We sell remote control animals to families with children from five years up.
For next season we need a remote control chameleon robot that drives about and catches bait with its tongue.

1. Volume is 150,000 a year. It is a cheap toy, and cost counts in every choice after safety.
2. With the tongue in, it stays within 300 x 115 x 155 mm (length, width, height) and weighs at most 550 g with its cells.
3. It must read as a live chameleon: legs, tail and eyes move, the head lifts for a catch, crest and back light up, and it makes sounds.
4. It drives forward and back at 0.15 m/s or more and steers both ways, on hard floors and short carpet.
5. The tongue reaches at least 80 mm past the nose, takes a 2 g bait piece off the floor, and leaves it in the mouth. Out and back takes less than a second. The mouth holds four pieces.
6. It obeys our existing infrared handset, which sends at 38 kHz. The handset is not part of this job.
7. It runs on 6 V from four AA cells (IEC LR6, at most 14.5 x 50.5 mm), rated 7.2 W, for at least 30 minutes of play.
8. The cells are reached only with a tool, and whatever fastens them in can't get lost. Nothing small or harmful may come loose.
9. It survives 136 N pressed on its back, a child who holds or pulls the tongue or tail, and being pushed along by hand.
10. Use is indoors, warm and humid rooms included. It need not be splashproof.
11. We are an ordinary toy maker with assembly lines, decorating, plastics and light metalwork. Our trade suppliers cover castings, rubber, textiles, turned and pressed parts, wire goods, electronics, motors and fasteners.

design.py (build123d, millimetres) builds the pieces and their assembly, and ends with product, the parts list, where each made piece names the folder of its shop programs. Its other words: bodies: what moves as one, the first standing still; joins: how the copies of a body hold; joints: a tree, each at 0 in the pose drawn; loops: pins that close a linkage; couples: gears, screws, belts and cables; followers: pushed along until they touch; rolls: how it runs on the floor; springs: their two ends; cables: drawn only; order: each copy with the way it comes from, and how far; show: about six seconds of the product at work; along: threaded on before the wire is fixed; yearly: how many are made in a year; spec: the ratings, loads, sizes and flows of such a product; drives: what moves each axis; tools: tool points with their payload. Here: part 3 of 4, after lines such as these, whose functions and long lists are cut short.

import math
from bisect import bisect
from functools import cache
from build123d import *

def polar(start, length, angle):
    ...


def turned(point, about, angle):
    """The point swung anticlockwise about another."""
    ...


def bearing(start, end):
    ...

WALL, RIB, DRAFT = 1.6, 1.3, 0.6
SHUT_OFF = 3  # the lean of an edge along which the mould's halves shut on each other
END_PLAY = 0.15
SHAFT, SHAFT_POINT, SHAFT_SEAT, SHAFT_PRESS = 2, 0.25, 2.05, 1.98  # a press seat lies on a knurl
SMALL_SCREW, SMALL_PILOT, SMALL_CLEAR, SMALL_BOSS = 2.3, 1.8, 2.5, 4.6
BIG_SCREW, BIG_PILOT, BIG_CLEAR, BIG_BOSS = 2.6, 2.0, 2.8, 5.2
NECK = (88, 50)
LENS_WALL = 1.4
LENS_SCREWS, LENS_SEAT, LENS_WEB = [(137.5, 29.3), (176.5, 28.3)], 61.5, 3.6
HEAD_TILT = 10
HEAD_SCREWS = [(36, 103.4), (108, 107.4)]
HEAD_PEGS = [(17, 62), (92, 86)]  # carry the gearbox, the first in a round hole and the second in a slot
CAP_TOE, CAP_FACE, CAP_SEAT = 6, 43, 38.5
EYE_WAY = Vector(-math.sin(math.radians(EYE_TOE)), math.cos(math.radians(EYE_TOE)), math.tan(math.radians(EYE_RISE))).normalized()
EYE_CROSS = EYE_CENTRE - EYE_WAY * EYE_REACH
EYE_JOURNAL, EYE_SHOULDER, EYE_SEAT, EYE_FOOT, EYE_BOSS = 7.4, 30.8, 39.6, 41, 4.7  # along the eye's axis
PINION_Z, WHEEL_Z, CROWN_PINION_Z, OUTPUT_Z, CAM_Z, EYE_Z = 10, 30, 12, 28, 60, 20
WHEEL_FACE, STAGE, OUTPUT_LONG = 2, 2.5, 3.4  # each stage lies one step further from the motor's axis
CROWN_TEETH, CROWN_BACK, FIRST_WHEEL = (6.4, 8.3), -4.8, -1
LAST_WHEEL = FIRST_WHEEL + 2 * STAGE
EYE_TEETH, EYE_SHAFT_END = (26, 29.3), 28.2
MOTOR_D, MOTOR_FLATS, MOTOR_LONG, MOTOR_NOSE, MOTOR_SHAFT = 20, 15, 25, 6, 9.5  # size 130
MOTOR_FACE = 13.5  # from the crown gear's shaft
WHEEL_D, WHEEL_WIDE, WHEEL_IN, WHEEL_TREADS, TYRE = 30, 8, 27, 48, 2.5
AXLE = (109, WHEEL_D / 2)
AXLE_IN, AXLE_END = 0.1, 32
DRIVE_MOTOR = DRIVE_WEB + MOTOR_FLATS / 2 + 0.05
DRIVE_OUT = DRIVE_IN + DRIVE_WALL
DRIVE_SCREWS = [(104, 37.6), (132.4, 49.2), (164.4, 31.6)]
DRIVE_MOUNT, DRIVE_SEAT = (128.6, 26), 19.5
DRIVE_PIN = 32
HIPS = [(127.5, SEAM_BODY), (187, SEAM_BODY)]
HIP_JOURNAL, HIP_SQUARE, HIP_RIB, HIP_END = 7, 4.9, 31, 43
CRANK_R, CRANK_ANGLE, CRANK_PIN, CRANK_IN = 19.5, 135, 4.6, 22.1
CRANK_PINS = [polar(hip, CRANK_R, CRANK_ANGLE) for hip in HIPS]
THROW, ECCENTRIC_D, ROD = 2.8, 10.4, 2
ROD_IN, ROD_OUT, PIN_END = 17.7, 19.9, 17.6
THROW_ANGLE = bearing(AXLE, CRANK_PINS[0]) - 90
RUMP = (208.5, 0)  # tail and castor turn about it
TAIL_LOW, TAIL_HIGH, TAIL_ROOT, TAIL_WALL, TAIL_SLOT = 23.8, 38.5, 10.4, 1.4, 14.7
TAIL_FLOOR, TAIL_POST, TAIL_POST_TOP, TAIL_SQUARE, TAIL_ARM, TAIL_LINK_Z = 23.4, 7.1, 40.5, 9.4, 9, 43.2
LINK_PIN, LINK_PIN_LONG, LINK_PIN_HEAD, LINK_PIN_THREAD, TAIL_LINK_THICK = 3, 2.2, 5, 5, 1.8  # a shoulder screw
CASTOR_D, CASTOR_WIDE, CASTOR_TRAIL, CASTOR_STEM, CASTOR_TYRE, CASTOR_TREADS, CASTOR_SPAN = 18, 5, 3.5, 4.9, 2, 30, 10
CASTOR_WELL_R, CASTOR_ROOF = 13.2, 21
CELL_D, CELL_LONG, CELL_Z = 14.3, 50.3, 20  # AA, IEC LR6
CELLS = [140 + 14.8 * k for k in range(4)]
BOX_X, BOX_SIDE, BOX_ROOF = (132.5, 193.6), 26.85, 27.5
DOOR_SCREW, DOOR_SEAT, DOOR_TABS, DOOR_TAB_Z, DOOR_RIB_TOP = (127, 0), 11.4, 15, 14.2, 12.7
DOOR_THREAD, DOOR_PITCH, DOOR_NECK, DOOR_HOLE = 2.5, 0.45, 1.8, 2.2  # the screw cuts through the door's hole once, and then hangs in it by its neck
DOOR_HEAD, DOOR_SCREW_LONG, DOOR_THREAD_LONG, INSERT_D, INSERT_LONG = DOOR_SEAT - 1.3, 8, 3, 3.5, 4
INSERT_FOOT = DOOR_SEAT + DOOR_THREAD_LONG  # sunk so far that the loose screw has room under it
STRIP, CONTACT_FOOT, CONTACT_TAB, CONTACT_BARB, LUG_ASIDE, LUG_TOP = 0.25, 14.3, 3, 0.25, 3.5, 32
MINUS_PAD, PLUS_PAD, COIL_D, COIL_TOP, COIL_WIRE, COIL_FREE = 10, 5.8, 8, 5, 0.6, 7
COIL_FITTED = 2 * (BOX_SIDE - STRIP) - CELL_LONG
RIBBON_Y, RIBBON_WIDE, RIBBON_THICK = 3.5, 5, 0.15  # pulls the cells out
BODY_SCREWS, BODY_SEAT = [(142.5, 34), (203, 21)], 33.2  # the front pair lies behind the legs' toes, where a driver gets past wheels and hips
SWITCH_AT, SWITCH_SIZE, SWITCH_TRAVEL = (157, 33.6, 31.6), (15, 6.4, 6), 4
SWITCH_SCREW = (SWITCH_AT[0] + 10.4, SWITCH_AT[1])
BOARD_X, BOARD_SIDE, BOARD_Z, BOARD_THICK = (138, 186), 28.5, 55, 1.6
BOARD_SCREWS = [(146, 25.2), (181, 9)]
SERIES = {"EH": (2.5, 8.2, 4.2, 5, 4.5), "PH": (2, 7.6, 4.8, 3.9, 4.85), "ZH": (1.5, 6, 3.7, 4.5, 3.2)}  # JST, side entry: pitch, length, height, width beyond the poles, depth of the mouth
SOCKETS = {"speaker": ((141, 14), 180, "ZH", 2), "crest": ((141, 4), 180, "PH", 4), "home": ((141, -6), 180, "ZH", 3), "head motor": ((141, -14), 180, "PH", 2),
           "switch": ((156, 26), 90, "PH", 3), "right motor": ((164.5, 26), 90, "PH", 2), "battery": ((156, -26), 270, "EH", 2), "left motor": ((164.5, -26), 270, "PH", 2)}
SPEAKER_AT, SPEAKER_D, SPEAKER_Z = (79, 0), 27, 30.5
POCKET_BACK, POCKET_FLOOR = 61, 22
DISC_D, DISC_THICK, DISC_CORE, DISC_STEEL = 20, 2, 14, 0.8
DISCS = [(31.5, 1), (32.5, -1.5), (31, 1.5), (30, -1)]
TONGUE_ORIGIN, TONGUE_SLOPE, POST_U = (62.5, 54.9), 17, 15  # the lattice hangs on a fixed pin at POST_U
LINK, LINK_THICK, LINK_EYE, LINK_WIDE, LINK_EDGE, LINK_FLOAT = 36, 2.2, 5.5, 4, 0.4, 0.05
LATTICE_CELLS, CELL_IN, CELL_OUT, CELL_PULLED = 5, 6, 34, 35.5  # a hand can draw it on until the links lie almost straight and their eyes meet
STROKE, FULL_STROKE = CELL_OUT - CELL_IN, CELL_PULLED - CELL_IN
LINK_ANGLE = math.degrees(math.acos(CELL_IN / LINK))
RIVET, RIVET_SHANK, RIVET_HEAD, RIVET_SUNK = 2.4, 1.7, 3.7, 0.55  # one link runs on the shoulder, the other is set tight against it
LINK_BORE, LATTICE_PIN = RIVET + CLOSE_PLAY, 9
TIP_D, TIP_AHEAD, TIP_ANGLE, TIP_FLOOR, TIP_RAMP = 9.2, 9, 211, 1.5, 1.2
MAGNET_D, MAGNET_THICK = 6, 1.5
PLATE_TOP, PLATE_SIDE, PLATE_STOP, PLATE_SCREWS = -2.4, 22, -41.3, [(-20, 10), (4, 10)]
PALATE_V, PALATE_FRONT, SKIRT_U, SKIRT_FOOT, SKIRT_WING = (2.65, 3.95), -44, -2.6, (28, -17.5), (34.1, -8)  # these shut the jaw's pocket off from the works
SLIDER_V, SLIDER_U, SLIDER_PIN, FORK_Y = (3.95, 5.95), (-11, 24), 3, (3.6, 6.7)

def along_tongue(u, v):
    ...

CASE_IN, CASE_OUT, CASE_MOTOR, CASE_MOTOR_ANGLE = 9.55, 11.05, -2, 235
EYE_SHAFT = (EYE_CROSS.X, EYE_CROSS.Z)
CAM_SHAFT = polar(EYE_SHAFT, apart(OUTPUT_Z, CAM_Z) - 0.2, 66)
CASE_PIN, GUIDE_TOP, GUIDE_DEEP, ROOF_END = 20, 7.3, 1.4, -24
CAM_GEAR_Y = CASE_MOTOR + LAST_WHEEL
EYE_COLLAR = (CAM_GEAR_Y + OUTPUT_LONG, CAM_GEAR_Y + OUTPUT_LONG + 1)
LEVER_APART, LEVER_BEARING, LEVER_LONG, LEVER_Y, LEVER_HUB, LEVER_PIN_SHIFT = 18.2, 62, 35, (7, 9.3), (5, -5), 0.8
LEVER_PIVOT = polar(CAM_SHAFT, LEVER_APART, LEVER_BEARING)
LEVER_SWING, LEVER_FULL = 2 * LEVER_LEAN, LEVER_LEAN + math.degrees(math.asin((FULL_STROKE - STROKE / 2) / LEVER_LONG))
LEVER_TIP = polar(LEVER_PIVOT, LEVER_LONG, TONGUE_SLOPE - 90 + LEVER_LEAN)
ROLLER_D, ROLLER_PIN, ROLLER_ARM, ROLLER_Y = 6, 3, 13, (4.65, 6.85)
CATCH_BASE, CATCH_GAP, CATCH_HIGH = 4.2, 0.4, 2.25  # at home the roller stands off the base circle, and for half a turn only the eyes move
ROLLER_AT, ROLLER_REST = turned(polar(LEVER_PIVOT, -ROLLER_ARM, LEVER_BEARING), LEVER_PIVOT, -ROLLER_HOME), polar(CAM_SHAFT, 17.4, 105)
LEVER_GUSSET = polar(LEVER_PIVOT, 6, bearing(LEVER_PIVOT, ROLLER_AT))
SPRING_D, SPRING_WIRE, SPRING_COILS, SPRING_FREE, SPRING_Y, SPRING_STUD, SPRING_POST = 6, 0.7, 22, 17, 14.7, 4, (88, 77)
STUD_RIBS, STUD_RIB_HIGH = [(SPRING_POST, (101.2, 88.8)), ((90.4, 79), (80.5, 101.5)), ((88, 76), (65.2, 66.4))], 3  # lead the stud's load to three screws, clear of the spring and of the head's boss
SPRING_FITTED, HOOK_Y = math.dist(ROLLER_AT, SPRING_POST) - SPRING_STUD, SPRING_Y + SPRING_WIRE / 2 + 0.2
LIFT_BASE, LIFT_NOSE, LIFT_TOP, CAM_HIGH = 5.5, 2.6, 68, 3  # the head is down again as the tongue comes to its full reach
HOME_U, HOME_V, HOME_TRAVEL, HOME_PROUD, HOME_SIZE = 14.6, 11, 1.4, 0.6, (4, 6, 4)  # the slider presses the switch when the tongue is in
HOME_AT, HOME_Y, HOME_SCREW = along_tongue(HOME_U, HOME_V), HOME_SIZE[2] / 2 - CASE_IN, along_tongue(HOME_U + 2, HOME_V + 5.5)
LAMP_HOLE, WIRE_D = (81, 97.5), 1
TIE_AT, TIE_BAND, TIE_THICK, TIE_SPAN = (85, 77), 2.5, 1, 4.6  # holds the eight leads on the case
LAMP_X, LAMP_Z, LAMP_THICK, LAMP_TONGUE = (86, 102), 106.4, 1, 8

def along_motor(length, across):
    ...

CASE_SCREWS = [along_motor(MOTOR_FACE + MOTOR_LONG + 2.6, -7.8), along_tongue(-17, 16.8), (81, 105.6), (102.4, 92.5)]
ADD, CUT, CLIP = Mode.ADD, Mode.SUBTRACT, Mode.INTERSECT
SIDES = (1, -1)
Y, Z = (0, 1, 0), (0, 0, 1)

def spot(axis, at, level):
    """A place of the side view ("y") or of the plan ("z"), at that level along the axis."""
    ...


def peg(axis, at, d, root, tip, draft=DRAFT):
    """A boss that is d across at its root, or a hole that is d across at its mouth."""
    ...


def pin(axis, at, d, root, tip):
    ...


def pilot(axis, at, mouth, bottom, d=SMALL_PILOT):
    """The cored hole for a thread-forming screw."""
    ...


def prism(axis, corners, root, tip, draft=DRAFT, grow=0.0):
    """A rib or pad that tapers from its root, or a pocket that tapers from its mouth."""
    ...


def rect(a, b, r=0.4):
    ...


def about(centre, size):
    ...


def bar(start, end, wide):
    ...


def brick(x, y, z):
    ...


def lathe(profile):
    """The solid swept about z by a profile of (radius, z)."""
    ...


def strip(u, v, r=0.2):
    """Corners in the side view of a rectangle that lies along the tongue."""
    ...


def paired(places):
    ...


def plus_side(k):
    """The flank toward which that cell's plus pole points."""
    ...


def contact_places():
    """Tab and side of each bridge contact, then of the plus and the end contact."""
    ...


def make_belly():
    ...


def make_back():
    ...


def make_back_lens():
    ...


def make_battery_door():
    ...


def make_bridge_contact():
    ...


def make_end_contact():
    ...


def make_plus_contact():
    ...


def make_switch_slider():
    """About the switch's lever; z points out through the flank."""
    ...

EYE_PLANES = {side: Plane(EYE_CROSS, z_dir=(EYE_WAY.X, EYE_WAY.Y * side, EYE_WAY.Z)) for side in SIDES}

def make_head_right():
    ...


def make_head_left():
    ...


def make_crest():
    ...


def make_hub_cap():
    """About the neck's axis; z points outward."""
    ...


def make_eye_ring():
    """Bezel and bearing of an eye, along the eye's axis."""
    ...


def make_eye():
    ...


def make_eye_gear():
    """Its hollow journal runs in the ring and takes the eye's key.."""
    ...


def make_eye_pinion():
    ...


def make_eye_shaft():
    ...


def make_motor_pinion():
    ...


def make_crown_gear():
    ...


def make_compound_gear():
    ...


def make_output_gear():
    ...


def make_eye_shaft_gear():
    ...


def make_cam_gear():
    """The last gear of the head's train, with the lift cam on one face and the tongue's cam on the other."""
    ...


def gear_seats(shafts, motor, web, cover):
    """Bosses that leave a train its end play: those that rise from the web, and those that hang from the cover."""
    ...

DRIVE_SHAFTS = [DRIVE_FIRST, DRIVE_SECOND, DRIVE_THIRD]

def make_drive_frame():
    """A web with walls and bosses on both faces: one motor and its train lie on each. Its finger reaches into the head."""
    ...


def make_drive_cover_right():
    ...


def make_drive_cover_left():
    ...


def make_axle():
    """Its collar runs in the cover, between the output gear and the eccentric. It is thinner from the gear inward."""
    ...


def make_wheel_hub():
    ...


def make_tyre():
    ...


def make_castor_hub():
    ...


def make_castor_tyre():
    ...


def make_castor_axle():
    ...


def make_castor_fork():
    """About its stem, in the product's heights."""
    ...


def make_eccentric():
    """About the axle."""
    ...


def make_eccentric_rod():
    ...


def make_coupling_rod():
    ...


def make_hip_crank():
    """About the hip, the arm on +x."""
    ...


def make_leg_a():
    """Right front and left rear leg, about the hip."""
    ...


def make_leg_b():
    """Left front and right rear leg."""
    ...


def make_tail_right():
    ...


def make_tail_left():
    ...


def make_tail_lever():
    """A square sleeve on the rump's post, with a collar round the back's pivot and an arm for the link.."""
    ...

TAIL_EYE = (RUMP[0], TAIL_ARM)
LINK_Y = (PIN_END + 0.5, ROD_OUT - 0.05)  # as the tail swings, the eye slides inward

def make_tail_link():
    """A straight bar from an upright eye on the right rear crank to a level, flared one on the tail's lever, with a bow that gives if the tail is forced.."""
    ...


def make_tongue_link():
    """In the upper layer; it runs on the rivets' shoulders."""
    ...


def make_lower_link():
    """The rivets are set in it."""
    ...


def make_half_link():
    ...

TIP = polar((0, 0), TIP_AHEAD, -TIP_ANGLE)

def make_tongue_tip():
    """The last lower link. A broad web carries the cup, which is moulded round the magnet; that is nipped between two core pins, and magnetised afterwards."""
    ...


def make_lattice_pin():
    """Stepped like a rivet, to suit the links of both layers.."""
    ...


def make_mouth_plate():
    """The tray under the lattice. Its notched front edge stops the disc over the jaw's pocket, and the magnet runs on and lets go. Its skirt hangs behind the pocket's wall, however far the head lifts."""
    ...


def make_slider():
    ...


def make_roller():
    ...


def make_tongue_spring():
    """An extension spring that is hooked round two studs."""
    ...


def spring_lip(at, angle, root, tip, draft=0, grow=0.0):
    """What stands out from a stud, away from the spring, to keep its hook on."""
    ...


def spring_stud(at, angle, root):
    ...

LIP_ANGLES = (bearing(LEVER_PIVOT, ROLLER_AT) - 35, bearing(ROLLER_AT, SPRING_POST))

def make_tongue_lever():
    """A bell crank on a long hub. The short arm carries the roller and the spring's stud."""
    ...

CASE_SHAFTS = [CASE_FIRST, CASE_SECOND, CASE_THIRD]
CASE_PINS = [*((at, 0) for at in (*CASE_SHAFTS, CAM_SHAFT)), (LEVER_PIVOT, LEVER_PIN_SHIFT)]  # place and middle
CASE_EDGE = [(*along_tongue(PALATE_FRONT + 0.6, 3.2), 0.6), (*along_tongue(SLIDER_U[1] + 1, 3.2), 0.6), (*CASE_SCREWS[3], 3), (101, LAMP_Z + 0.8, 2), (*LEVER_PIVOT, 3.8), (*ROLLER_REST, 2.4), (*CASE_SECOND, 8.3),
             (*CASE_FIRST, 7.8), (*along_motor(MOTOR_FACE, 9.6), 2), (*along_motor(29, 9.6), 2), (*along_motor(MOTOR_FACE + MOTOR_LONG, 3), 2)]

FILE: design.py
def case_plate():
    """What both side plates share, on the right: the slider's groove with its stops, the flange over the mouth plate, and the bosses for mouth plate, eye shaft and head."""
    groove = (SLIDER_U[0] - FULL_STROKE - 0.2, SLIDER_U[1])
    with BuildPart() as plate:
        add([prism("y", CASE_EDGE, CASE_IN, CASE_OUT, 0), prism("y", strip((PALATE_FRONT + 0.3, groove[1] + 1.5), (PALATE_V[0], GUIDE_TOP)), CASE_IN + 0.1, CASE_IN - GUIDE_DEEP, 0)])
        add(prism("y", strip((PALATE_FRONT + 0.3, SKIRT_U + 1), PALATE_V, 0.4), CASE_OUT - 0.1, PLATE_SIDE - 0.3))
        add(prism("y", strip(groove, (SLIDER_V[0] - 0.1, SLIDER_V[1] + 0.1)), 0, CASE_IN, 0), mode=CUT)
        add([peg("y", at, SMALL_BOSS + 0.4, CASE_OUT - 0.1, PLATE_SIDE, 1) for at in (*(along_tongue(*p) for p in PLATE_SCREWS), EYE_SHAFT)])
        add([pin("y", at, 3, CASE_IN + 0.5, CASE_OUT + 3) for at in HEAD_PEGS])
        add([*(pilot("y", along_tongue(*p), PLATE_SIDE, CASE_OUT + 2) for p in PLATE_SCREWS), peg("y", EYE_SHAFT, SHAFT + 0.1, CASE_OUT, 30, -DRAFT)], mode=CUT)
        add(prism("y", rect(about(sum(LAMP_X) / 2, LAMP_TONGUE + 0.2), (LAMP_Z - 0.05, LAMP_Z + LAMP_THICK + 0.05), 0.05), 0, 20, 0), mode=CUT)
    return plate.part


def case_bores(side):
    return [*(peg("y", at, SHAFT_SEAT - 0.03, middle + side * (CASE_PIN / 2 + 0.15), -side * CASE_IN, -DRAFT) for at, middle in CASE_PINS), peg("y", EYE_SHAFT, SHAFT + 0.1, side * CASE_OUT, -side * CASE_IN, -DRAFT)]


def home_outline(along, across, r):
    """A rectangle about the home switch's face."""
    return strip([HOME_U + u for u in along], about(HOME_V, across), r)


def make_head_case():
    root, motor_bar = -CASE_IN - 0.3, lambda p, q: bar(along_motor(*p), along_motor(*q), 1.5)
    wall = MOTOR_D / 2 + 0.8
    with BuildPart() as case:
        add(case_plate().mirror(Plane.XZ))
        add(gear_seats(CASE_SHAFTS, CASE_MOTOR, -CASE_IN, CASE_IN)[0])
        add([peg("y", at, 4.2, tip - END_PLAY, root, -DRAFT) for at, tip in ((CAM_SHAFT, CAM_GEAR_Y - CAM_HIGH), (EYE_SHAFT, CAM_GEAR_Y), (LEVER_PIVOT, LEVER_HUB[1]))])
        for way in SIDES:  # the motor's cradle
            add([prism("y", motor_bar((MOTOR_FACE - 0.8, way * (MOTOR_NOSE / 2 + 0.75)), (MOTOR_FACE - 0.8, way * wall)), root, 4), prism("y", motor_bar((MOTOR_FACE - 0.8, way * wall), (29, way * wall)), root, 4.2)])
        add(peg("y", ROLLER_REST, 2.8, ROLLER_Y[0] - END_PLAY, root, -DRAFT))  # keeps the roller on where it runs off the gear's face
        walls = (strip((PALATE_FRONT + 0.4, PALATE_FRONT + 1.8), (PALATE_V[0] + 0.1, GUIDE_TOP + 0.3), 0.4), strip((PALATE_FRONT + 0.5, ROOF_END), (GUIDE_TOP - 1, GUIDE_TOP + 0.4), 0.4))
        add([prism("y", corners, root, CASE_IN - GUIDE_DEEP - 0.2) for corners in walls])  # keep the discs out of the gears
        add([peg("y", at, SMALL_BOSS, CASE_IN, root, -DRAFT) for at in CASE_SCREWS])
        add(prism("y", home_outline((-1.15, HOME_SIZE[0] + 1.15), HOME_SIZE[1] + 2.3, 1), root, HOME_Y - 1.1, 0))
        add(peg("y", HOME_SCREW, SMALL_BOSS, HOME_Y + HOME_SIZE[2] / 2, root, -DRAFT))
        add(pilot("y", HOME_SCREW, HOME_Y + HOME_SIZE[2] / 2, -CASE_OUT), mode=CUT)
        add([prism("y", home_outline((-0.05, HOME_SIZE[0] + 0.05), HOME_SIZE[1] + 0.1, 0.1), -CASE_IN, 0, 0), prism("y", home_outline(about(HOME_SIZE[0] / 2, 2), HOME_SIZE[1] - 0.2, 0.6), -12, 0, 0)], mode=CUT)
        add([pin("y", LAMP_HOLE, 6, -12, -9), prism("y", bar(along_motor(40.4, -3.5), along_motor(40.4, 3.9), 2.6), -12, -9, 0)], mode=CUT)  # for the leads
        add([prism("y", rect(about(x, TIE_THICK + 0.4), about(TIE_AT[1], TIE_BAND + 0.4)), -12, -9, 0) for x in about(TIE_AT[0], TIE_SPAN + TIE_THICK)], mode=CUT)
        add([*case_bores(-1), *(bore for at in CASE_SCREWS for bore in (pilot("y", at, CASE_IN, 1), peg("y", at, 2.4, -CASE_OUT, -0.5)))], mode=CUT)
    return case.part


def spring_window():
    """It widens from under the lip of the cover's stud down through the plate."""
    return spring_lip(SPRING_POST, LIP_ANGLES[1], HOOK_Y, CASE_IN - 0.2, -SHUT_OFF, 0.05) - pin("y", SPRING_POST, SPRING_STUD, 0, HOOK_Y + 1)


def make_head_cover():
    root = CASE_IN + 0.3
    swung = lambda at, share: turned(at, LEVER_PIVOT, -LEVER_FULL * share)
    notch = [(*polar(ROLLER_AT, 0.5, LIP_ANGLES[0]), 3.1), (*LEVER_GUSSET, 1.7), (*swung(LEVER_GUSSET, 1), 1.7), (*polar(swung(ROLLER_AT, 1), 4, 45), 2), (*swung(ROLLER_AT, 1.2), 2.6), (*swung(ROLLER_AT, 0.5), 3)]
    with BuildPart() as cover:
        add(case_plate())
        add(gear_seats(CASE_SHAFTS, CASE_MOTOR, -CASE_IN, CASE_IN)[1])
        add([peg("y", at, 4.2, tip + END_PLAY, root, -DRAFT) for at, tip in ((CAM_SHAFT, CAM_GEAR_Y + STAGE + CATCH_HIGH), (EYE_SHAFT, EYE_COLLAR[1]), (LEVER_PIVOT, LEVER_Y[1]))])
        add([prism("y", bar(along_motor(at, -5), along_motor(at, 5), RIB), root, CASE_MOTOR + MOTOR_FLATS / 2 + 0.05) for at in (MOTOR_FACE + 4, MOTOR_FACE + 18)])
        add([pin("y", LEVER_PIVOT, 4, CASE_OUT, CASE_OUT + LEVER_PIN_SHIFT), *spring_stud(SPRING_POST, LIP_ANGLES[1], CASE_OUT)])
        add([prism("y", bar(*ends, RIB), CASE_OUT - 0.3, CASE_OUT + STUD_RIB_HIGH) for ends in STUD_RIBS])
        add([prism("y", notch, CASE_IN - 1, CASE_OUT + 1, 0), spring_window()], mode=CUT)
        add([*case_bores(1), *(pin("y", at, SMALL_CLEAR, CASE_IN, 20) for at in CASE_SCREWS)], mode=CUT)
    return cover.part


# ================================================================ boards and bait
def make_main_board():
    with BuildPart() as board:
        with BuildSketch():
            RectangleRounded(BOARD_X[1] - BOARD_X[0], 2 * BOARD_SIDE, 2)
            with Locations(*((x - sum(BOARD_X) / 2, y) for x, y in paired(BOARD_SCREWS))):
                Circle(SMALL_CLEAR / 2, mode=CUT)
        extrude(amount=BOARD_THICK)
    return board.part


def make_crest_board():
    with BuildPart() as board:
        with BuildSketch() as shape:
            Rectangle(LAMP_X[1] - LAMP_X[0], 2 * CASE_IN - 1.2)
            Rectangle(LAMP_TONGUE, 2 * CASE_OUT)
            fillet(shape.vertices(), 0.5)
        extrude(amount=LAMP_THICK)
    return board.part


def make_disc_core():
    with BuildPart() as core:
        Cylinder(DISC_CORE / 2, DISC_STEEL, align=(Align.CENTER, Align.CENTER, Align.MIN))
    return core.part


def make_bait_disc():
    with BuildPart() as disc:
        Cylinder(DISC_D / 2, DISC_THICK, align=(Align.CENTER, Align.CENTER, Align.MIN))
        fillet(disc.edges().filter_by(GeomType.CIRCLE), 0.4)
        add(pin("z", (0, 0), DISC_CORE + 0.05, DISC_THICK - DISC_STEEL, 5), mode=CUT)
    return disc.part


# ================================================================ bought parts
def screw(d, long, washer=0):
    """A pan head screw for plastics, with a cross recess; washer: the diameter of a collar under its head."""
    r, high = 0.95 * d, 0.83 * d
    head = [(washer / 2, 0), (washer / 2, 0.5), (r, 0.5)] if washer else [(r, 0)]
    with BuildPart() as part:
        add(lathe([(0, -long), (0.1 * d, -long), (d / 2, 0.8 * d - long), (d / 2, 0), *head, (r, 0.58 * high), (0.66 * r, high), (0, high)]))
        with Locations((0, 0, high)):
            Box(d, 0.2 * d, high, mode=CUT)
            Box(0.2 * d, d, high, mode=CUT)
    return part.part


def dowel(long):
    return lathe([(0, 0), (0.8, 0), (SHAFT / 2, 0.2), (SHAFT / 2, long - 0.2), (0.8, long), (0, long)])


def make_door_screw():
    """A captive screw: the shank is necked between head and thread."""
    r, neck, end = DOOR_THREAD / 2, DOOR_NECK / 2, DOOR_THREAD_LONG - DOOR_SCREW_LONG
    with BuildPart() as part:
        add(screw(DOOR_THREAD, DOOR_SCREW_LONG))
        split(bisect_by=Plane.XY)
        add(lathe([(0, -DOOR_SCREW_LONG), (neck, -DOOR_SCREW_LONG), (r, 0.3 - DOOR_SCREW_LONG), (r, end), (neck, end), (neck, 0), (0, 0)]))
    return part.part


def make_door_insert():
    return lathe([(DOOR_THREAD / 2, 0), (DOOR_THREAD / 2, -INSERT_LONG), (INSERT_D / 2, -INSERT_LONG), (INSERT_D / 2, 0)])

def make_link_screw():
    """A shoulder screw for plastics; its shoulder ends on z = 0."""
    r, top = SMALL_SCREW / 2, LINK_PIN_LONG + 1.2
    with BuildPart() as part:
        add(lathe([(0, -LINK_PIN_THREAD), (0.3, -LINK_PIN_THREAD), (r, 1 - LINK_PIN_THREAD), (r, 0), (LINK_PIN / 2, 0), (LINK_PIN / 2, LINK_PIN_LONG), (LINK_PIN_HEAD / 2, LINK_PIN_LONG),
                   (LINK_PIN_HEAD / 2, top - 0.6), (LINK_PIN_HEAD / 2 - 0.8, top), (0, top)]))
        with Locations((0, 0, top)):
            Box(SMALL_SCREW, 0.5, 2, mode=CUT)
            Box(0.5, SMALL_SCREW, 2, mode=CUT)
    return part.part


def make_rivet():
    """A semi-tubular shoulder rivet as set: the head is up, and the tail is rolled over."""
    land, head, shank = LINK_FLOAT / 2 + LINK_THICK - RIVET_SUNK, RIVET_HEAD / 2, RIVET_SHANK / 2
    top = land + RIVET_SUNK - 0.05
    return lathe([(0, top), (head - 0.3, top), (head, top - 0.3), (head, land), (RIVET / 2, land), (RIVET / 2, -LINK_FLOAT / 2), (shank, -LINK_FLOAT / 2), (shank, -land),
                  (head - 0.4, -land), (head - 0.4, 0.2 - top), (head - 0.6, -top), (shank - 0.1, -top), (shank - 0.3, -land), (0, 0.5 - land)])


def make_cell_spring():
    """A conical spring, squeezed to its fitted height."""
    base, top = COIL_D / 2, COIL_TOP / 2
    return lathe([(base - COIL_WIRE, 0), (base, 0), (base, COIL_WIRE), (top, COIL_FITTED), (top - COIL_WIRE, COIL_FITTED), (top - COIL_WIRE, COIL_FITTED - COIL_WIRE)])


def make_cell_ribbon():
    """It runs over the cells, round the last one and back under it."""
    r = BOX_ROOF - CELL_Z - RIBBON_THICK / 2
    with BuildPart() as ribbon:
        with BuildSketch(Plane.XZ):
            with BuildLine():
                Line((BOX_X[0] + 1.5, CELL_Z + r), (CELLS[-1], CELL_Z + r))
                CenterArc((CELLS[-1], CELL_Z), r, 90, -180)
                Line((CELLS[-1], CELL_Z - r), (CELLS[1], CELL_Z - r))
            trace(line_width=RIBBON_THICK)
        extrude(amount=RIBBON_WIDE / 2, both=True)
    return ribbon.part


def make_cell():
    r = CELL_D / 2
    return lathe([(0, 0), (r - 0.4, 0), (r, 0.5), (r, CELL_LONG - 1.7), (r - 0.4, CELL_LONG - 1.2), (2.55, CELL_LONG - 1.2), (2.55, CELL_LONG), (0, CELL_LONG)])


def make_magnet():
    r = MAGNET_D / 2
    return lathe([(0, 0), (r - 0.15, 0), (r, 0.2), (r, MAGNET_THICK - 0.2), (r - 0.15, MAGNET_THICK), (0, MAGNET_THICK)])


def make_motor():
    """Can and brush cap; the front face on z = 0, the flats facing y."""
    r = MOTOR_D / 2
    with BuildPart() as motor:
        add(lathe([(0, -MOTOR_LONG - 2), (5, -MOTOR_LONG - 2), (5, -MOTOR_LONG), (r - 0.6, -MOTOR_LONG), (r, 0.6 - MOTOR_LONG), (r, -0.6), (r - 0.6, 0), (MOTOR_NOSE / 2, 0), (MOTOR_NOSE / 2, 1.6), (0, 1.6)]))
        Box(30, MOTOR_FLATS, 80, mode=CLIP)
        add([brick(about(1.2 * way, 0.3), (5.2, 7), (-MOTOR_LONG - 2.5, 1 - MOTOR_LONG)) for way in (3, -3)])
        add(lathe([(0, -26), (1.03, -26), (1.03, -21), (6.3, -21), (6.3, -3), (1.03, -3), (1.03, 2), (0, 2)]), mode=CUT)
    return motor.part


def make_motor_rotor():
    return lathe([(0, -25.8), (1, -25.8), (1, -20.8), (6, -20.8), (6, -3.2), (1, -3.2), (1, MOTOR_SHAFT - 0.2), (0.8, MOTOR_SHAFT), (0, MOTOR_SHAFT)])


def make_power_switch():
    """The lever points along z."""
    long, deep, wide = SWITCH_SIZE
    with BuildPart() as switch:
        Box(long, wide, deep)
        add([brick(about(x, 0.8), about(0, 0.4), (-deep / 2 - 2.5, 0)) for x in (-4, 0, 4)])
        add([brick(about(0, SWITCH_TRAVEL + 3), about(0, 3.1), (0, 10)), brick(about(0, SWITCH_TRAVEL + 6), about(0, 4.6), (-0.6, 2.1))], mode=CUT)
    return switch.part


def make_switch_lever():
    with BuildPart() as lever:
        add([brick(about(0, 3), about(0, 3), (0, 6)), brick(about(0, 5.9), about(0, 4.5), (-0.55, 2.05))])
    return lever.part


def make_home_switch():
    """The plunger points along -z."""
    deep, long, wide = HOME_SIZE
    with BuildPart() as switch:
        add([brick(about(0, long), about(0, wide), (0, deep)), *(brick(about(x, 0.6), (-wide / 2 - 2, 0), about(deep / 2, 0.3)) for x in about(0, 4.4))])
        add([pin("z", (0, 0), 1.7, -1, 1), pin("z", (0, 0), 2.7, 0.6, 1.6 + HOME_TRAVEL + 0.3)], mode=CUT)
    return switch.part


def make_home_plunger():
    return lathe([(0, -HOME_PROUD), (0.5, -HOME_PROUD), (0.8, -0.3), (0.8, 0.6 + HOME_TRAVEL), (1.3, 0.6 + HOME_TRAVEL), (1.3, 1.6 + HOME_TRAVEL), (0, 1.6 + HOME_TRAVEL)])


def make_speaker():
    r = SPEAKER_D / 2
    return lathe([(0, -3), (7, -3), (7, -1), (r - 2, 0), (r, 0), (r, 2), (r - 1.2, 2), (5, 0.6), (0, 1.4)])


def make_cable_tie():
    """Drawn tight round the case's web and two rows of wires."""
    inside = rect(about(0, TIE_SPAN), (-CASE_OUT - 2.3 * WIRE_D, -CASE_IN), 0.01)
    with BuildPart() as tie:
        add([prism("z", inside, -TIE_BAND / 2, TIE_BAND / 2, 0, TIE_THICK), brick(about(-TIE_SPAN / 2 - 2, 4), about(-CASE_OUT - 2.6, 3.6), about(0, 4.4))])
        add(brick(about(0, TIE_SPAN), (-CASE_OUT - 2.3 * WIRE_D, -CASE_IN), (-5, 5)), mode=CUT)
    return tie.part


def socket(name):
    """The socket of that lead; the mouth is at the origin and faces +x."""
    *_, series, poles = SOCKETS[name]
    pitch, long, high, beyond, deep = SERIES[series]
    row = pitch * (poles - 1)
    with BuildPart() as part:
        add(brick((-long, 0), about(0, row + beyond), (0, high)))
        add([brick((-deep, 1), about(0, row + beyond - 1), (0.5, high - 0.6)), brick((1.35 - deep, 1), about(0, row + 0.9), (2, 6))], mode=CUT)
    return part.part


def plug(name):
    *_, series, poles = SOCKETS[name]
    pitch, long, high, beyond, deep = SERIES[series]
    row = pitch * (poles - 1)
    with BuildPart() as part:
        add([brick((-deep, 1.2), about(0, row + beyond - 0.96), (0.5, high - 0.6)), brick((1.55 - deep, 1.2), about(0, row + 0.7), (2, high)), brick((1.2, 2), about(0, row + beyond - 0.1), (0.3, high))])
    return part.part


# ================================================================ places
FLANKS = {1: "right", -1: "left"}
TONGUE = Plane(spot("y", TONGUE_ORIGIN, 0), x_dir=spot("y", polar((0, 0), 1, TONGUE_SLOPE), 0), z_dir=spot("y", polar((0, 0), 1, TONGUE_SLOPE + 90), 0))


def heading(angle):
    return spot("y", polar((0, 0), 1, angle), 0)


def across(at, y, side=1, angle=0):
    """A piece's z points toward that flank from the level y on it; its x lies at the angle in the side view."""
    return Location(Plane(spot("y", at, side * y), x_dir=heading(angle), z_dir=(0, side, 0)))


def upward(at, z):
    """For a screw that is driven from below."""
    return Pos(*at, z) * Rot(180, 0, 0)


def meshed(at, teeth, mate, mate_teeth, mate_angle):
    """The angle at which a gear's teeth fall into the gaps of its mate."""
    line = bearing(mate, at)
    return line + 180 + 180 / teeth - (mate_angle - line) * mate_teeth / teeth


def train(shafts, last, last_teeth, level, side, motor_angle):
    """Places of a motor and of the gears between it and the last wheel."""
    first, second, third = shafts
    third_angle = meshed(third, PINION_Z, last, last_teeth, 0)
    second_angle = meshed(second, PINION_Z, third, WHEEL_Z, third_angle)
    first_angle = meshed(first, CROWN_PINION_Z, second, WHEEL_Z, second_angle)
    apex, way, twist = spot("y", first, side * level), heading(motor_angle), math.radians((first_angle - motor_angle) * WHEEL_Z / PINION_Z + 180 / PINION_Z)
    return {"motor": Location(Plane(apex + way * MOTOR_FACE, x_dir=heading(motor_angle + 90 * (side if level > 0 else -side)), z_dir=-way)),
            "pinion": Location(Plane(apex, x_dir=Vector(0, -side, 0) * math.cos(twist) + heading(motor_angle + 90) * math.sin(twist), z_dir=way)),
            "crown": across(first, level, side, first_angle),
            "second": across(second, level + FIRST_WHEEL, side, second_angle), "third": across(third, level + FIRST_WHEEL + STAGE, side, third_angle)}


TRAINS = {**{FLANKS[side]: train(DRIVE_SHAFTS, AXLE, OUTPUT_Z, DRIVE_MOTOR, side, 0) for side in SIDES}, "head": train(CASE_SHAFTS, CAM_SHAFT, CAM_Z, CASE_MOTOR, 1, CASE_MOTOR_ANGLE)}
EYE_SIDEWAYS = Vector(EYE_WAY.X, 0, EYE_WAY.Z)
EYES = {side: Location(Plane(EYE_CROSS, x_dir=EYE_SIDEWAYS - plane.z_dir * EYE_SIDEWAYS.dot(plane.z_dir), z_dir=plane.z_dir)) * Rot(0, 0, 180 + 180 / EYE_Z) for side, plane in EYE_PLANES.items()}
THROWS = {side: polar(AXLE, side * THROW, THROW_ANGLE) for side in SIDES}
LEGS = [(side, k) for side in SIDES for k in range(2)]
LEG_NAMES = [f"{FLANKS[side]} {('front', 'rear')[k]} leg" for side, k in LEGS]
CASTOR_AXLE = (RUMP[0] + CASTOR_TRAIL, CASTOR_D / 2)
SWITCH = across(SWITCH_AT[::2], SWITCH_AT[1])
HOME = Location(Plane(spot("y", HOME_AT, HOME_Y), x_dir=heading(TONGUE_SLOPE - 90), z_dir=heading(TONGUE_SLOPE)))
SPRING_WAY = heading(bearing(ROLLER_AT, SPRING_POST))
SPRING = Location(Plane(spot("y", ROLLER_AT, SPRING_Y) + SPRING_WAY * SPRING_STUD / 2, x_dir=Y, z_dir=SPRING_WAY))
CONTACTS = [Pos(x, side * (BOX_SIDE - STRIP / 2)) for x, side in contact_places()]
LAMP = Pos(sum(LAMP_X) / 2, 0, LAMP_Z)
SOCKET_PLACES = {name: Pos(*at, BOARD_Z + BOARD_THICK) * Rot(0, 0, angle) for name, (at, angle, *_) in SOCKETS.items()}
MOTOR_LEADS = [name for name in SOCKETS if "motor" in name]


def lattice_joint(cells, side=0):
    """A pivot so many cells ahead of the fixed pin, in the middle or at one side."""
    return POST_U - CELL_IN * cells, side * LINK / 2 * math.sin(math.radians(LINK_ANGLE))


def lattice_link(cells, layer, turn=0):
    """A link of the upper (1) or lower (-1) layer about a middle pivot."""
    return TONGUE.location * Pos(*lattice_joint(cells), layer * LINK_FLOAT / 2) * Rot(0, 0, layer * LINK_ANGLE + turn) * Rot(90 - 90 * layer, 0, 0)


CROSSINGS = range(1, LATTICE_CELLS)
RIVETS = [(k + 0.5, side) for k in range(LATTICE_CELLS) for side in SIDES] + [(k, 0) for k in range(2, LATTICE_CELLS + 1)]
TIP_PLACE = lattice_link(LATTICE_CELLS, -1)
HALF_LINKS = [lattice_link(0, 1, 180), lattice_link(0, -1) * Pos(-LINK / 2, 0), lattice_link(LATTICE_CELLS, 1)]
RIVET_PLACES = [TONGUE.location * Pos(*lattice_joint(*at), 0) * Rot(180 * (at[0] == LATTICE_CELLS), 0, 0) for at in RIVETS]  # the last goes in from below

# Screws, each with the job that it does
SHORT_SCREWS = [("lens", upward(at, LENS_SEAT - LENS_WALL)) for at in paired(LENS_SCREWS)] + [(f"{FLANKS[side]} eye", EYES[side] * upward((0, 0), EYE_SEAT)) for side in SIDES]
CASE_SCREW_PLACES = ([(f"{FLANKS[side]} cover", across(at, DRIVE_OUT, side)) for side in SIDES for at in DRIVE_SCREWS] + [("case", across(at, CASE_OUT)) for at in CASE_SCREWS]
                     + [(f"{FLANKS[side]} plate", across(along_tongue(*at), PLATE_SIDE + WALL, side)) for side in SIDES for at in PLATE_SCREWS] + [("skull", across(at, 1 + WALL)) for at in HEAD_SCREWS]
                     + [("board", Pos(*at, BOARD_Z + BOARD_THICK)) for at in paired(BOARD_SCREWS)] + [("mount", upward(at, DRIVE_SEAT - WALL)) for at in paired([DRIVE_MOUNT])])
SHELL_SCREWS = [("body", upward(at, BODY_SEAT)) for at in paired(BODY_SCREWS)] + [(f"{FLANKS[side]} cap", across(NECK, CAP_SEAT, side)) for side in SIDES]
COLLAR_SCREWS = [*((f"{FLANKS[side]} rear leg", across(CRANK_PINS[1], -PIN_END, -side)) for side in SIDES), ("castor", Pos(*RUMP, TAIL_POST_TOP + 0.2)), ("home", across(HOME_SCREW, HOME_Y + HOME_SIZE[2] / 2)),
                 ("switch", Pos(*SWITCH_SCREW, SWITCH_AT[2] + SWITCH_SIZE[2] / 2))]
COLLAR_D, COLLAR_LONG = 7.5, 5

if __name__ == "__main__":
    short_screw, case_screw, shell_screw = screw(SMALL_SCREW, 6), screw(SMALL_SCREW, 8), screw(BIG_SCREW, 12)
    collar_screw, drive_pin, case_pin = screw(SMALL_SCREW, COLLAR_LONG, COLLAR_D), dowel(DRIVE_PIN), dowel(CASE_PIN)
    bridge_contact, cell_spring, cell, hub_cap, eye_ring, eye, eye_gear, eye_pinion = make_bridge_contact(), make_cell_spring(), make_cell(), make_hub_cap(), make_eye_ring(), make_eye(), make_eye_gear(), make_eye_pinion()
    motor, motor_rotor, motor_pinion, crown_gear, compound_gear, output_gear = make_motor(), make_motor_rotor(), make_motor_pinion(), make_crown_gear(), make_compound_gear(), make_output_gear()
    axle, wheel_hub, wheel_tyre, eccentric, eccentric_rod, coupling_rod, hip_crank = make_axle(), make_wheel_hub(), make_tyre(), make_eccentric(), make_eccentric_rod(), make_coupling_rod(), make_hip_crank()
    leg_a, leg_b, tongue_link, half_link, rivet, bait_disc, disc_core = make_leg_a(), make_leg_b(), make_tongue_link(), make_half_link(), make_rivet(), make_bait_disc(), make_disc_core()
    motor_socket, motor_plug, lattice_pin, lower_link = socket("head motor"), plug("head motor"), make_lattice_pin(), make_lower_link()
    assembly = Compound(children=[
        Location() * make_belly(),  # Belly-1
        Location() * make_back(),  # Back-1
        Location() * make_back_lens(),  # Back lens-1
        Location() * make_battery_door(),  # Battery door-1
        upward(DOOR_SCREW, DOOR_HEAD) * make_door_screw(),  # Door screw-1
        upward(DOOR_SCREW, INSERT_FOOT) * make_door_insert(),  # Door insert-1
        *[place * bridge_contact for place in CONTACTS[:-2]],  # Bridge contact
        CONTACTS[-2] * make_plus_contact(),  # Plus contact-1
        CONTACTS[-1] * make_end_contact(),  # End contact-1
        *[across((x, CELL_Z), STRIP - BOX_SIDE, plus_side(k)) * cell_spring for k, x in enumerate(CELLS)],  # Cell spring
        *[across((x, CELL_Z), BOX_SIDE - STRIP - CELL_LONG, plus_side(k)) * cell for k, x in enumerate(CELLS)],  # Cell
        Pos(0, RIBBON_Y) * make_cell_ribbon(),  # Cell ribbon-1
        SWITCH * make_power_switch(),  # Power switch-1
        SWITCH * Pos(-SWITCH_TRAVEL / 2, 0) * make_switch_lever(),  # Switch lever-1
        SWITCH * Pos(-SWITCH_TRAVEL / 2, 0) * make_switch_slider(),  # Switch slider-1
        Pos(*SPEAKER_AT, SPEAKER_Z) * make_speaker(),  # Speaker-1
        Pos(sum(BOARD_X) / 2, 0, BOARD_Z) * make_main_board(),  # Main board-1
        *[SOCKET_PLACES[name] * motor_socket for name in MOTOR_LEADS],  # Socket
        *[SOCKET_PLACES[name] * motor_plug for name in MOTOR_LEADS],  # Plug
        SOCKET_PLACES["crest"] * socket("crest"),  # Lamp socket-1
        SOCKET_PLACES["crest"] * plug("crest"),  # Lamp plug-1
        SOCKET_PLACES["battery"] * socket("battery"),  # Supply socket-1
        SOCKET_PLACES["battery"] * plug("battery"),  # Supply plug-1
        SOCKET_PLACES["switch"] * socket("switch"),  # Switch socket-1
        SOCKET_PLACES["switch"] * plug("switch"),  # Switch plug-1
        SOCKET_PLACES["speaker"] * socket("speaker"),  # Speaker socket-1
        SOCKET_PLACES["speaker"] * plug("speaker"),  # Speaker plug-1
        SOCKET_PLACES["home"] * socket("home"),  # Home socket-1
        SOCKET_PLACES["home"] * plug("home"),  # Home plug-1
        Location() * make_drive_frame(),  # Drive frame-1
        Location() * make_drive_cover_right(),  # Drive cover right-1
        Location() * make_drive_cover_left(),  # Drive cover left-1
        *[across(at, -DRIVE_PIN / 2) * drive_pin for at in DRIVE_SHAFTS],  # Drive pin
        *[gears["motor"] * motor for gears in TRAINS.values()],  # Motor
        *[gears["motor"] * motor_rotor for gears in TRAINS.values()],  # Motor rotor
        *[gears["pinion"] * motor_pinion for gears in TRAINS.values()],  # Motor pinion
        *[gears["crown"] * crown_gear for gears in TRAINS.values()],  # Crown gear
        *[gears[stage] * compound_gear for gears in TRAINS.values() for stage in ("second", "third")],  # Compound gear
        across(AXLE, DRIVE_MOTOR + LAST_WHEEL, 1) * output_gear,  # Output gear-1
        across(AXLE, DRIVE_MOTOR + LAST_WHEEL, -1) * output_gear,  # Output gear-2
        across(EYE_SHAFT, CAM_GEAR_Y, 1, meshed(EYE_SHAFT, OUTPUT_Z, CAM_SHAFT, CAM_Z, 0)) * make_eye_shaft_gear(),  # Eye shaft gear-1
        *[across(AXLE, AXLE_IN, side) * axle for side in SIDES],  # Axle
        *[across(AXLE, WHEEL_IN, side) * wheel_hub for side in SIDES],  # Wheel hub
        *[across(AXLE, WHEEL_IN, side, 180 / WHEEL_TREADS - 90) * wheel_tyre for side in SIDES],  # Tyre
        *[across(AXLE, 0, side, bearing(AXLE, THROWS[side])) * eccentric for side in SIDES],  # Eccentric
        *[across(THROWS[side], ROD_IN, side, bearing(THROWS[side], CRANK_PINS[0])) * eccentric_rod for side in SIDES],  # Eccentric rod
        *[across(CRANK_PINS[0], ROD_OUT, side) * coupling_rod for side in SIDES],  # Coupling rod
        *[across(HIPS[k], 0, side, CRANK_ANGLE) * hip_crank for side, k in LEGS],  # Hip crank
        *[Pos(spot("y", hip, 0)) * Rot(0, 0, 180 * k) * leg_a for k, hip in enumerate(HIPS)],  # Leg A
        *[Pos(spot("y", hip, 0)) * Rot(0, 0, 180 * k) * leg_b for k, hip in enumerate(HIPS)],  # Leg B
        Location() * make_tail_right(),  # Tail right-1
        Location() * make_tail_left(),  # Tail left-1
        Pos(RUMP) * make_tail_lever(),  # Tail lever-1
        Location() * make_tail_link(),  # Tail link-1
        Pos(*TAIL_EYE, TAIL_LINK_Z - LINK_PIN_LONG / 2) * make_link_screw(),  # Link screw-1
        Pos(RUMP) * make_castor_fork(),  # Castor fork-1
        across(CASTOR_AXLE, -CASTOR_SPAN / 2) * make_castor_axle(),  # Castor axle-1
        across(CASTOR_AXLE, -CASTOR_WIDE / 2 - 0.45) * make_castor_hub(),  # Castor hub-1
        across(CASTOR_AXLE, -CASTOR_WIDE / 2 - 0.45, 1, 180 / CASTOR_TREADS - 90) * make_castor_tyre(),  # Castor tyre-1
        Location() * make_head_right(),  # Head right-1
        Location() * make_head_left(),  # Head left-1
        Location() * make_crest(),  # Crest-1
        *[across(NECK, 0, side) * hub_cap for side in SIDES],  # Hub cap
        *[EYES[side] * eye_ring for side in SIDES],  # Eye ring
        *[EYES[side] * eye for side in SIDES],  # Eye
        *[EYES[side] * eye_gear for side in SIDES],  # Eye gear
        *[Location(Plane(EYE_CROSS, x_dir=EYE_SIDEWAYS, z_dir=(0, side, 0))) * eye_pinion for side in SIDES],  # Eye pinion
        across(EYE_SHAFT, -EYE_SHAFT_END) * make_eye_shaft(),  # Eye shaft-1
        Location() * make_head_case(),  # Head case-1
        Location() * make_head_cover(),  # Head cover-1
        *[across(at, middle - CASE_PIN / 2) * case_pin for at, middle in CASE_PINS],  # Case pin
        across(CAM_SHAFT, CAM_GEAR_Y) * make_cam_gear(),  # Cam gear-1
        Location() * make_tongue_lever(),  # Tongue lever-1
        TONGUE.location * make_slider(),  # Slider-1
        across(ROLLER_AT, ROLLER_Y[0]) * make_roller(),  # Roller-1
        SPRING * make_tongue_spring(),  # Tongue spring-1
        HOME * make_home_switch(),  # Home switch-1
        HOME * make_home_plunger(),  # Home plunger-1
        LAMP * make_crest_board(),  # Crest board-1
        Pos(spot("y", TIE_AT, 0)) * make_cable_tie(),  # Cable tie-1
        TONGUE.location * make_mouth_plate(),  # Mouth plate-1
        TONGUE.location * Pos(*lattice_joint(0), LINK_THICK - LATTICE_PIN) * lattice_pin,  # Lattice pin-1
        TONGUE.location * upward(lattice_joint(1), LATTICE_PIN - LINK_THICK) * lattice_pin,  # Lattice pin-2
        *[lattice_link(k, 1) * tongue_link for k in CROSSINGS],  # Tongue link
        *[lattice_link(k, -1) * lower_link for k in CROSSINGS],  # Lower link
        *[place * half_link for place in HALF_LINKS],  # Half link
        TIP_PLACE * make_tongue_tip(),  # Tongue tip-1
        TIP_PLACE * Pos(*TIP, LINK_THICK - TIP_FLOOR - MAGNET_THICK) * make_magnet(),  # Magnet-1
        *[place * rivet for place in RIVET_PLACES],  # Rivet
        *[Pos(*at, POCKET_FLOOR + k * DISC_THICK) * bait_disc for k, at in enumerate(DISCS)],  # Bait disc
        *[Pos(*at, POCKET_FLOOR + (k + 1) * DISC_THICK - DISC_STEEL) * disc_core for k, at in enumerate(DISCS)],  # Disc core
        *[place * short_screw for job, place in SHORT_SCREWS],  # Short screw
        *[place * case_screw for job, place in CASE_SCREW_PLACES],  # Case screw
        *[place * shell_screw for job, place in SHELL_SCREWS],  # Shell screw
        *[place * collar_screw for job, place in COLLAR_SCREWS],  # Collar screw
    ])


# ================================================================ product
def copies(name, *numbers):
    return [f"{name}-{n}" for n in numbers]


def every(name, count):
    return copies(name, *range(1, count + 1))


def screws(*jobs):
    lists = {"Short screw": SHORT_SCREWS, "Case screw": CASE_SCREW_PLACES, "Shell screw": SHELL_SCREWS, "Collar screw": COLLAR_SCREWS}
    return [f"{name}-{n}" for name, places in lists.items() for n, (job, place) in enumerate(places, 1) if job in jobs]


def xyz(point):
    return [round(value, 5) for value in Vector(point)]


def on(place, *point):
    """A point of a piece, where it lies in the product."""
    return xyz((place * Pos(*point)).position)


def hinge(name, parent, at, axis=Y, **more):
    return {"name": name, "type": "hinge", "on": parent, "moves": name, "at": xyz(at), "axis": xyz(axis), **more}


def slide(name, parent, at, axis, travel, **more):
    return {**hinge(name, parent, at, axis, range=[0, travel], **more), "type": "slide"}


def put(names, way=None, travel=30, **more):
    return {"put": [names] if isinstance(names, str) else names, **({"from": xyz(way), "travel": travel} if way else {}), **more}


def group(name, *steps):
    return {"group": name, "steps": list(steps)}


def made(material, finish, *names, **more):
    return {name: {"folder": name.lower().replace(" ", "_"), "material": material, "finish": finish, **more} for name in names}


WHITE, BLACK, LIT, NATURAL, YELLOW, ZINC = "#f2f0f0 plastic", "black plastic", "#dcc0f8 plastic", "#e8e4d4 plastic", "#e4e020 plastic", "zinc steel"
MOTOR, POWER_SWITCH, HOME_SWITCH = "DC motor size 130, 6 V 9000 rpm 0.3 A, knurled shaft, with 100 nF across its tags", "slide switch SPDT 30 V 2 A, 4 mm travel", "detector switch SPST 12 V 0.1 A, closes after 0.4 of 1.7 mm travel"
PIECES = {
    **made("ABS", WHITE, "Belly", "Back", "Battery door", "Switch slider", "Head right", "Head left", "Hub cap", "Eye", "Leg A", "Leg B", "Tail right", "Tail left", "Tail lever", "Castor fork", "Mouth plate", "Bait disc",
           "Wheel hub", "Castor hub"),
    **made("ABS", LIT, "Back lens", "Crest"),  # translucent
    **made("ABS", BLACK, "Eye ring"),
    **made("PA6", BLACK, "Drive frame", "Drive cover right", "Drive cover left", "Head case", "Head cover"),
    **made("ABS", NATURAL, "Hip crank"),
    **made("acetal (POM)", NATURAL, "Motor pinion", "Crown gear", "Compound gear", "Output gear", "Eye shaft gear", "Cam gear", "Eye pinion", "Eye gear", "Eccentric", "Eccentric rod", "Coupling rod", "Tail link", "Roller", "Tongue lever", "Slider"),
    **made("acetal (POM)", YELLOW, "Tongue link", "Lower link", "Half link", "Tongue tip"),
    **made("TPE", "black rubber", "Tyre", "Castor tyre"),
    **made("steel DC01", "nickel", "Bridge contact", "End contact", "Plus contact"),
    **made("spring steel", "steel", "Tongue spring"),
    **made("bolt steel 23MnB4", "nickel", "Axle"),
    **made("cold-heading steel C10C", "nickel", "Castor axle", "Eye shaft", "Lattice pin"),
    **made("galvanised steel DX51D", ZINC, "Disc core"),
    **made("FR4", "green", "Main board", "Crest board"),
    "Short screw": {"bought": f"TAPPING {SMALL_SCREW}x6"}, "Case screw": {"bought": f"TAPPING {SMALL_SCREW}x8"},
    "Shell screw": {"bought": f"TAPPING {BIG_SCREW}x12"}, "Door insert": {"bought": f"INSERT M{DOOR_THREAD}x{INSERT_LONG}"},
    "Door screw": {"bought": f"captive pan head screw M{DOOR_THREAD} x {DOOR_SCREW_LONG}, necked shank", "material": "steel", "finish": "nickel", "grams": 0.4,
                   "threads": [{"male": True, "d": DOOR_THREAD, "pitch": DOOR_PITCH, "from": [0, 0, DOOR_THREAD_LONG - DOOR_SCREW_LONG], "to": [0, 0, -DOOR_SCREW_LONG]}]},
    "Link screw": {"bought": f"shoulder screw for plastics {SMALL_SCREW} x {LINK_PIN_THREAD}, shoulder {LINK_PIN} x {LINK_PIN_LONG}", "material": "steel", "finish": ZINC, "grams": 0.4,
                   "threads": [{"male": True, "d": SMALL_SCREW, "pitch": -1, "from": [0, 0, 0], "to": [0, 0, -LINK_PIN_THREAD]}]},
    "Collar screw": {"bought": f"washer head screw for plastics {SMALL_SCREW} x {COLLAR_LONG}", "material": "steel", "finish": ZINC, "grams": 0.4,
                     "threads": [{"male": True, "d": SMALL_SCREW, "pitch": -1, "from": [0, 0, 0], "to": [0, 0, -COLLAR_LONG]}]},
    "Drive pin": {"bought": f"ISO2338 {SHAFT}x{DRIVE_PIN}"}, "Case pin": {"bought": f"ISO2338 {SHAFT}x{CASE_PIN}"},
    "Cable tie": {"bought": f"cable tie {TIE_BAND} x 100", "material": "PA6", "finish": NATURAL, "grams": 0.1},
    "Rivet": {"bought": f"semi-tubular shoulder rivet {RIVET_SHANK}, shoulder {RIVET} x {LINK_THICK - RIVET_SUNK + LINK_FLOAT:.1f}", "material": "steel", "finish": "nickel", "grams": 0.13, "set": True},
    "Magnet": {"bought": f"MAGNET {MAGNET_D}x{MAGNET_THICK}"}, "Cell": {"bought": "CELL AA", "grams": 23},
    "Cell spring": {"bought": f"conical battery spring {COIL_WIRE} x {COIL_D}, free length {COIL_FREE}, 1.5 N/mm", "material": "spring steel", "finish": "nickel", "grams": 0.2},
    "Cell ribbon": {"bought": f"polyester ribbon {RIBBON_WIDE} wide", "material": "fabric", "finish": "black fabric", "grams": 0.1},
    "Motor": {"bought": MOTOR, "material": "steel", "finish": ZINC, "grams": 11}, "Motor rotor": {"bought": MOTOR, "material": "steel", "finish": "steel", "grams": 6},
    "Power switch": {"bought": POWER_SWITCH, "material": "steel", "finish": "nickel", "grams": 1.2}, "Switch lever": {"bought": POWER_SWITCH, "material": "PA6", "finish": BLACK, "grams": 0.2},
    "Home switch": {"bought": HOME_SWITCH, "material": "PA6", "finish": BLACK, "grams": 0.2}, "Home plunger": {"bought": HOME_SWITCH, "material": "PA6", "finish": NATURAL, "grams": 0.02},
    "Speaker": {"bought": f"loudspeaker {SPEAKER_D} mm 8 ohm 0.25 W", "material": "steel", "finish": BLACK, "grams": 5},
    **{name: {"bought": part, "material": "PA6", "finish": NATURAL, "grams": grams} for name, part, grams in
       (("Socket", "socket JST S2B-PH-K 2 A", 0.15), ("Plug", "plug JST PHR-2 2 A", 0.1), ("Lamp socket", "socket JST S4B-PH-K 2 A", 0.3), ("Lamp plug", "plug JST PHR-4 2 A", 0.2),
        ("Supply socket", "socket JST S2B-EH 3 A", 0.2), ("Supply plug", "plug JST EHR-2 3 A", 0.15), ("Switch socket", "socket JST S3B-PH-K 2 A", 0.2), ("Switch plug", "plug JST PHR-3 2 A", 0.15),
        ("Speaker socket", "socket JST S2B-ZR-SM4A-TF 1 A", 0.1), ("Speaker plug", "plug JST ZHR-2 1 A", 0.05), ("Home socket", "socket JST S3B-ZR-SM4A-TF 1 A", 0.15), ("Home plug", "plug JST ZHR-3 1 A", 0.05))},
}
CONNECTORS = {**{name: (f"Socket-{n}", f"Plug-{n}") for n, name in enumerate(MOTOR_LEADS, 1)},
              **{name: (f"{kind} socket-1", f"{kind} plug-1") for name, kind in (("crest", "Lamp"), ("battery", "Supply"), ("switch", "Switch"), ("speaker", "Speaker"), ("home", "Home"))}}

LEG_COPIES = ["Leg A-1", "Leg B-2", "Leg B-1", "Leg A-2"]
SPRUNG_CONTACTS = [*every("Bridge contact", 3), "End contact-1"]
BODIES = {
    "body": ["Belly-1"],
    "head": ["Head right-1", "Head left-1", "Crest-1", "Head case-1", "Head cover-1", "Mouth plate-1", "Crest board-1", "Home switch-1", "Cable tie-1", "Lattice pin-1", "Motor-3", *every("Eye ring", 2), *every("Case pin", 5),
             *screws("case", "home", "right plate", "left plate", "skull"), "Tongue spring-1"],
    "catch": ["Cam gear-1"], "roller": ["Roller-1"], "tongue lever": ["Tongue lever-1"], "tongue": ["Slider-1", "Lattice pin-2"], "home plunger": ["Home plunger-1"],
    "eye shaft": ["Eye shaft-1", "Eye shaft gear-1", *every("Eye pinion", 2)],
    "switch": ["Switch lever-1", "Switch slider-1"],
    "tail": ["Tail lever-1", "Tail right-1", "Tail left-1", "Link screw-1"], "tail link": ["Tail link-1"],
    "castor": ["Castor fork-1", "Castor axle-1", *screws("castor")], "castor wheel": ["Castor hub-1", "Castor tyre-1"],
    **{name: [f"Hip crank-{n}", leg, *screws(name)] for n, (name, leg) in enumerate(zip(LEG_NAMES, LEG_COPIES), 1)},
}

JOINS = [["Tail right-1", "Tail left-1", "glue"], ["Tail right-1", "Tail lever-1", "glue"], ["Tail left-1", "Tail lever-1", "glue"], ["Castor axle-1", "Castor fork-1", "press"], ["Castor tyre-1", "Castor hub-1", "press"],
         ["Speaker-1", "Belly-1", "glue"], ["Cable tie-1", "Head case-1", "tie"], ["Tongue tip-1", "Magnet-1", "overmould"], ["Eye shaft gear-1", "Eye shaft-1", "press"],
         ["Lattice pin-1", "Mouth plate-1", "press"], ["Lattice pin-2", "Slider-1", "press"],
         *([contact_copy, "Belly-1", "press"] for contact_copy in [*SPRUNG_CONTACTS, "Plus contact-1"]), ["Cell ribbon-1", "Belly-1", "glue"], ["Door insert-1", "Belly-1", "press"],
         *([f"Cell spring-{n}", contact_copy, "solder"] for n, contact_copy in enumerate(SPRUNG_CONTACTS, 1)),
         *(join for socket_copy, plug_copy in CONNECTORS.values() for join in ([socket_copy, "Main board-1", "solder"], [plug_copy, socket_copy, "press"])),
         *([leg, f"Hip crank-{n}", "glue"] for n, leg in enumerate(LEG_COPIES, 1)),
         *(join for n in range(1, len(DISCS) + 1) for join in ([f"Disc core-{n}", f"Bait disc-{n}", "glue"], [f"Bait disc-{n}", f"Bait disc-{n - 1}" if n > 1 else "Belly-1", "rests"]))]
# The cam lifts the head 10 degrees and its weight brings it down; a hand lifts it 1 more, until the gearbox meets the hood
JOINTS = [hinge("head", "body", spot("y", NECK, 0), range=[0, HEAD_TILT]), hinge("catch", "head", spot("y", CAM_SHAFT, 0)), hinge("eye shaft", "head", EYE_CROSS),
          hinge("tongue lever", "head", spot("y", LEVER_PIVOT, LEVER_Y[0]), range=[0, LEVER_FULL]), hinge("roller", "tongue lever", spot("y", ROLLER_AT, sum(ROLLER_Y) / 2)),
          slide("tongue", "head", on(TONGUE.location, 0, 0, sum(SLIDER_V) / 2), -TONGUE.x_dir, FULL_STROKE),
          slide("home plunger", "head", HOME.position, -TONGUE.x_dir, HOME_TRAVEL),
          slide("switch", "body", SWITCH_AT, (1, 0, 0), SWITCH_TRAVEL, holds_by=["Switch lever-1", "Power switch-1"]),
          hinge("castor", "body", (*RUMP, CASTOR_ROOF), Z), hinge("castor wheel", "castor", spot("y", CASTOR_AXLE, 0)), hinge("tail", "body", (*RUMP, TAIL_HIGH), Z),
          *(hinge(name, "body", spot("y", HIPS[k], side * HIP_RIB)) for name, (side, k) in zip(LEG_NAMES, LEGS)),
          {**hinge("tail link", "right rear leg", spot("y", CRANK_PINS[1], sum(LINK_Y) / 2)), "type": "turn-slide"}]
LOOPS = [{"between": ["tail link", "tail"], "type": "ball", "at": [*TAIL_EYE, TAIL_LINK_Z]},
         {"between": ["tongue", "tongue lever"], "type": "slot", "at": xyz(spot("y", LEVER_TIP, sum(FORK_Y) / 2)), "axis": xyz(Y), "along": xyz(TONGUE.z_dir)}]
COUPLES = [{"follows": "eye shaft", "drive": "catch", "ratio": -CAM_Z / OUTPUT_Z, "between": ["Eye shaft gear-1", "Cam gear-1"]}]
DRIVES = []
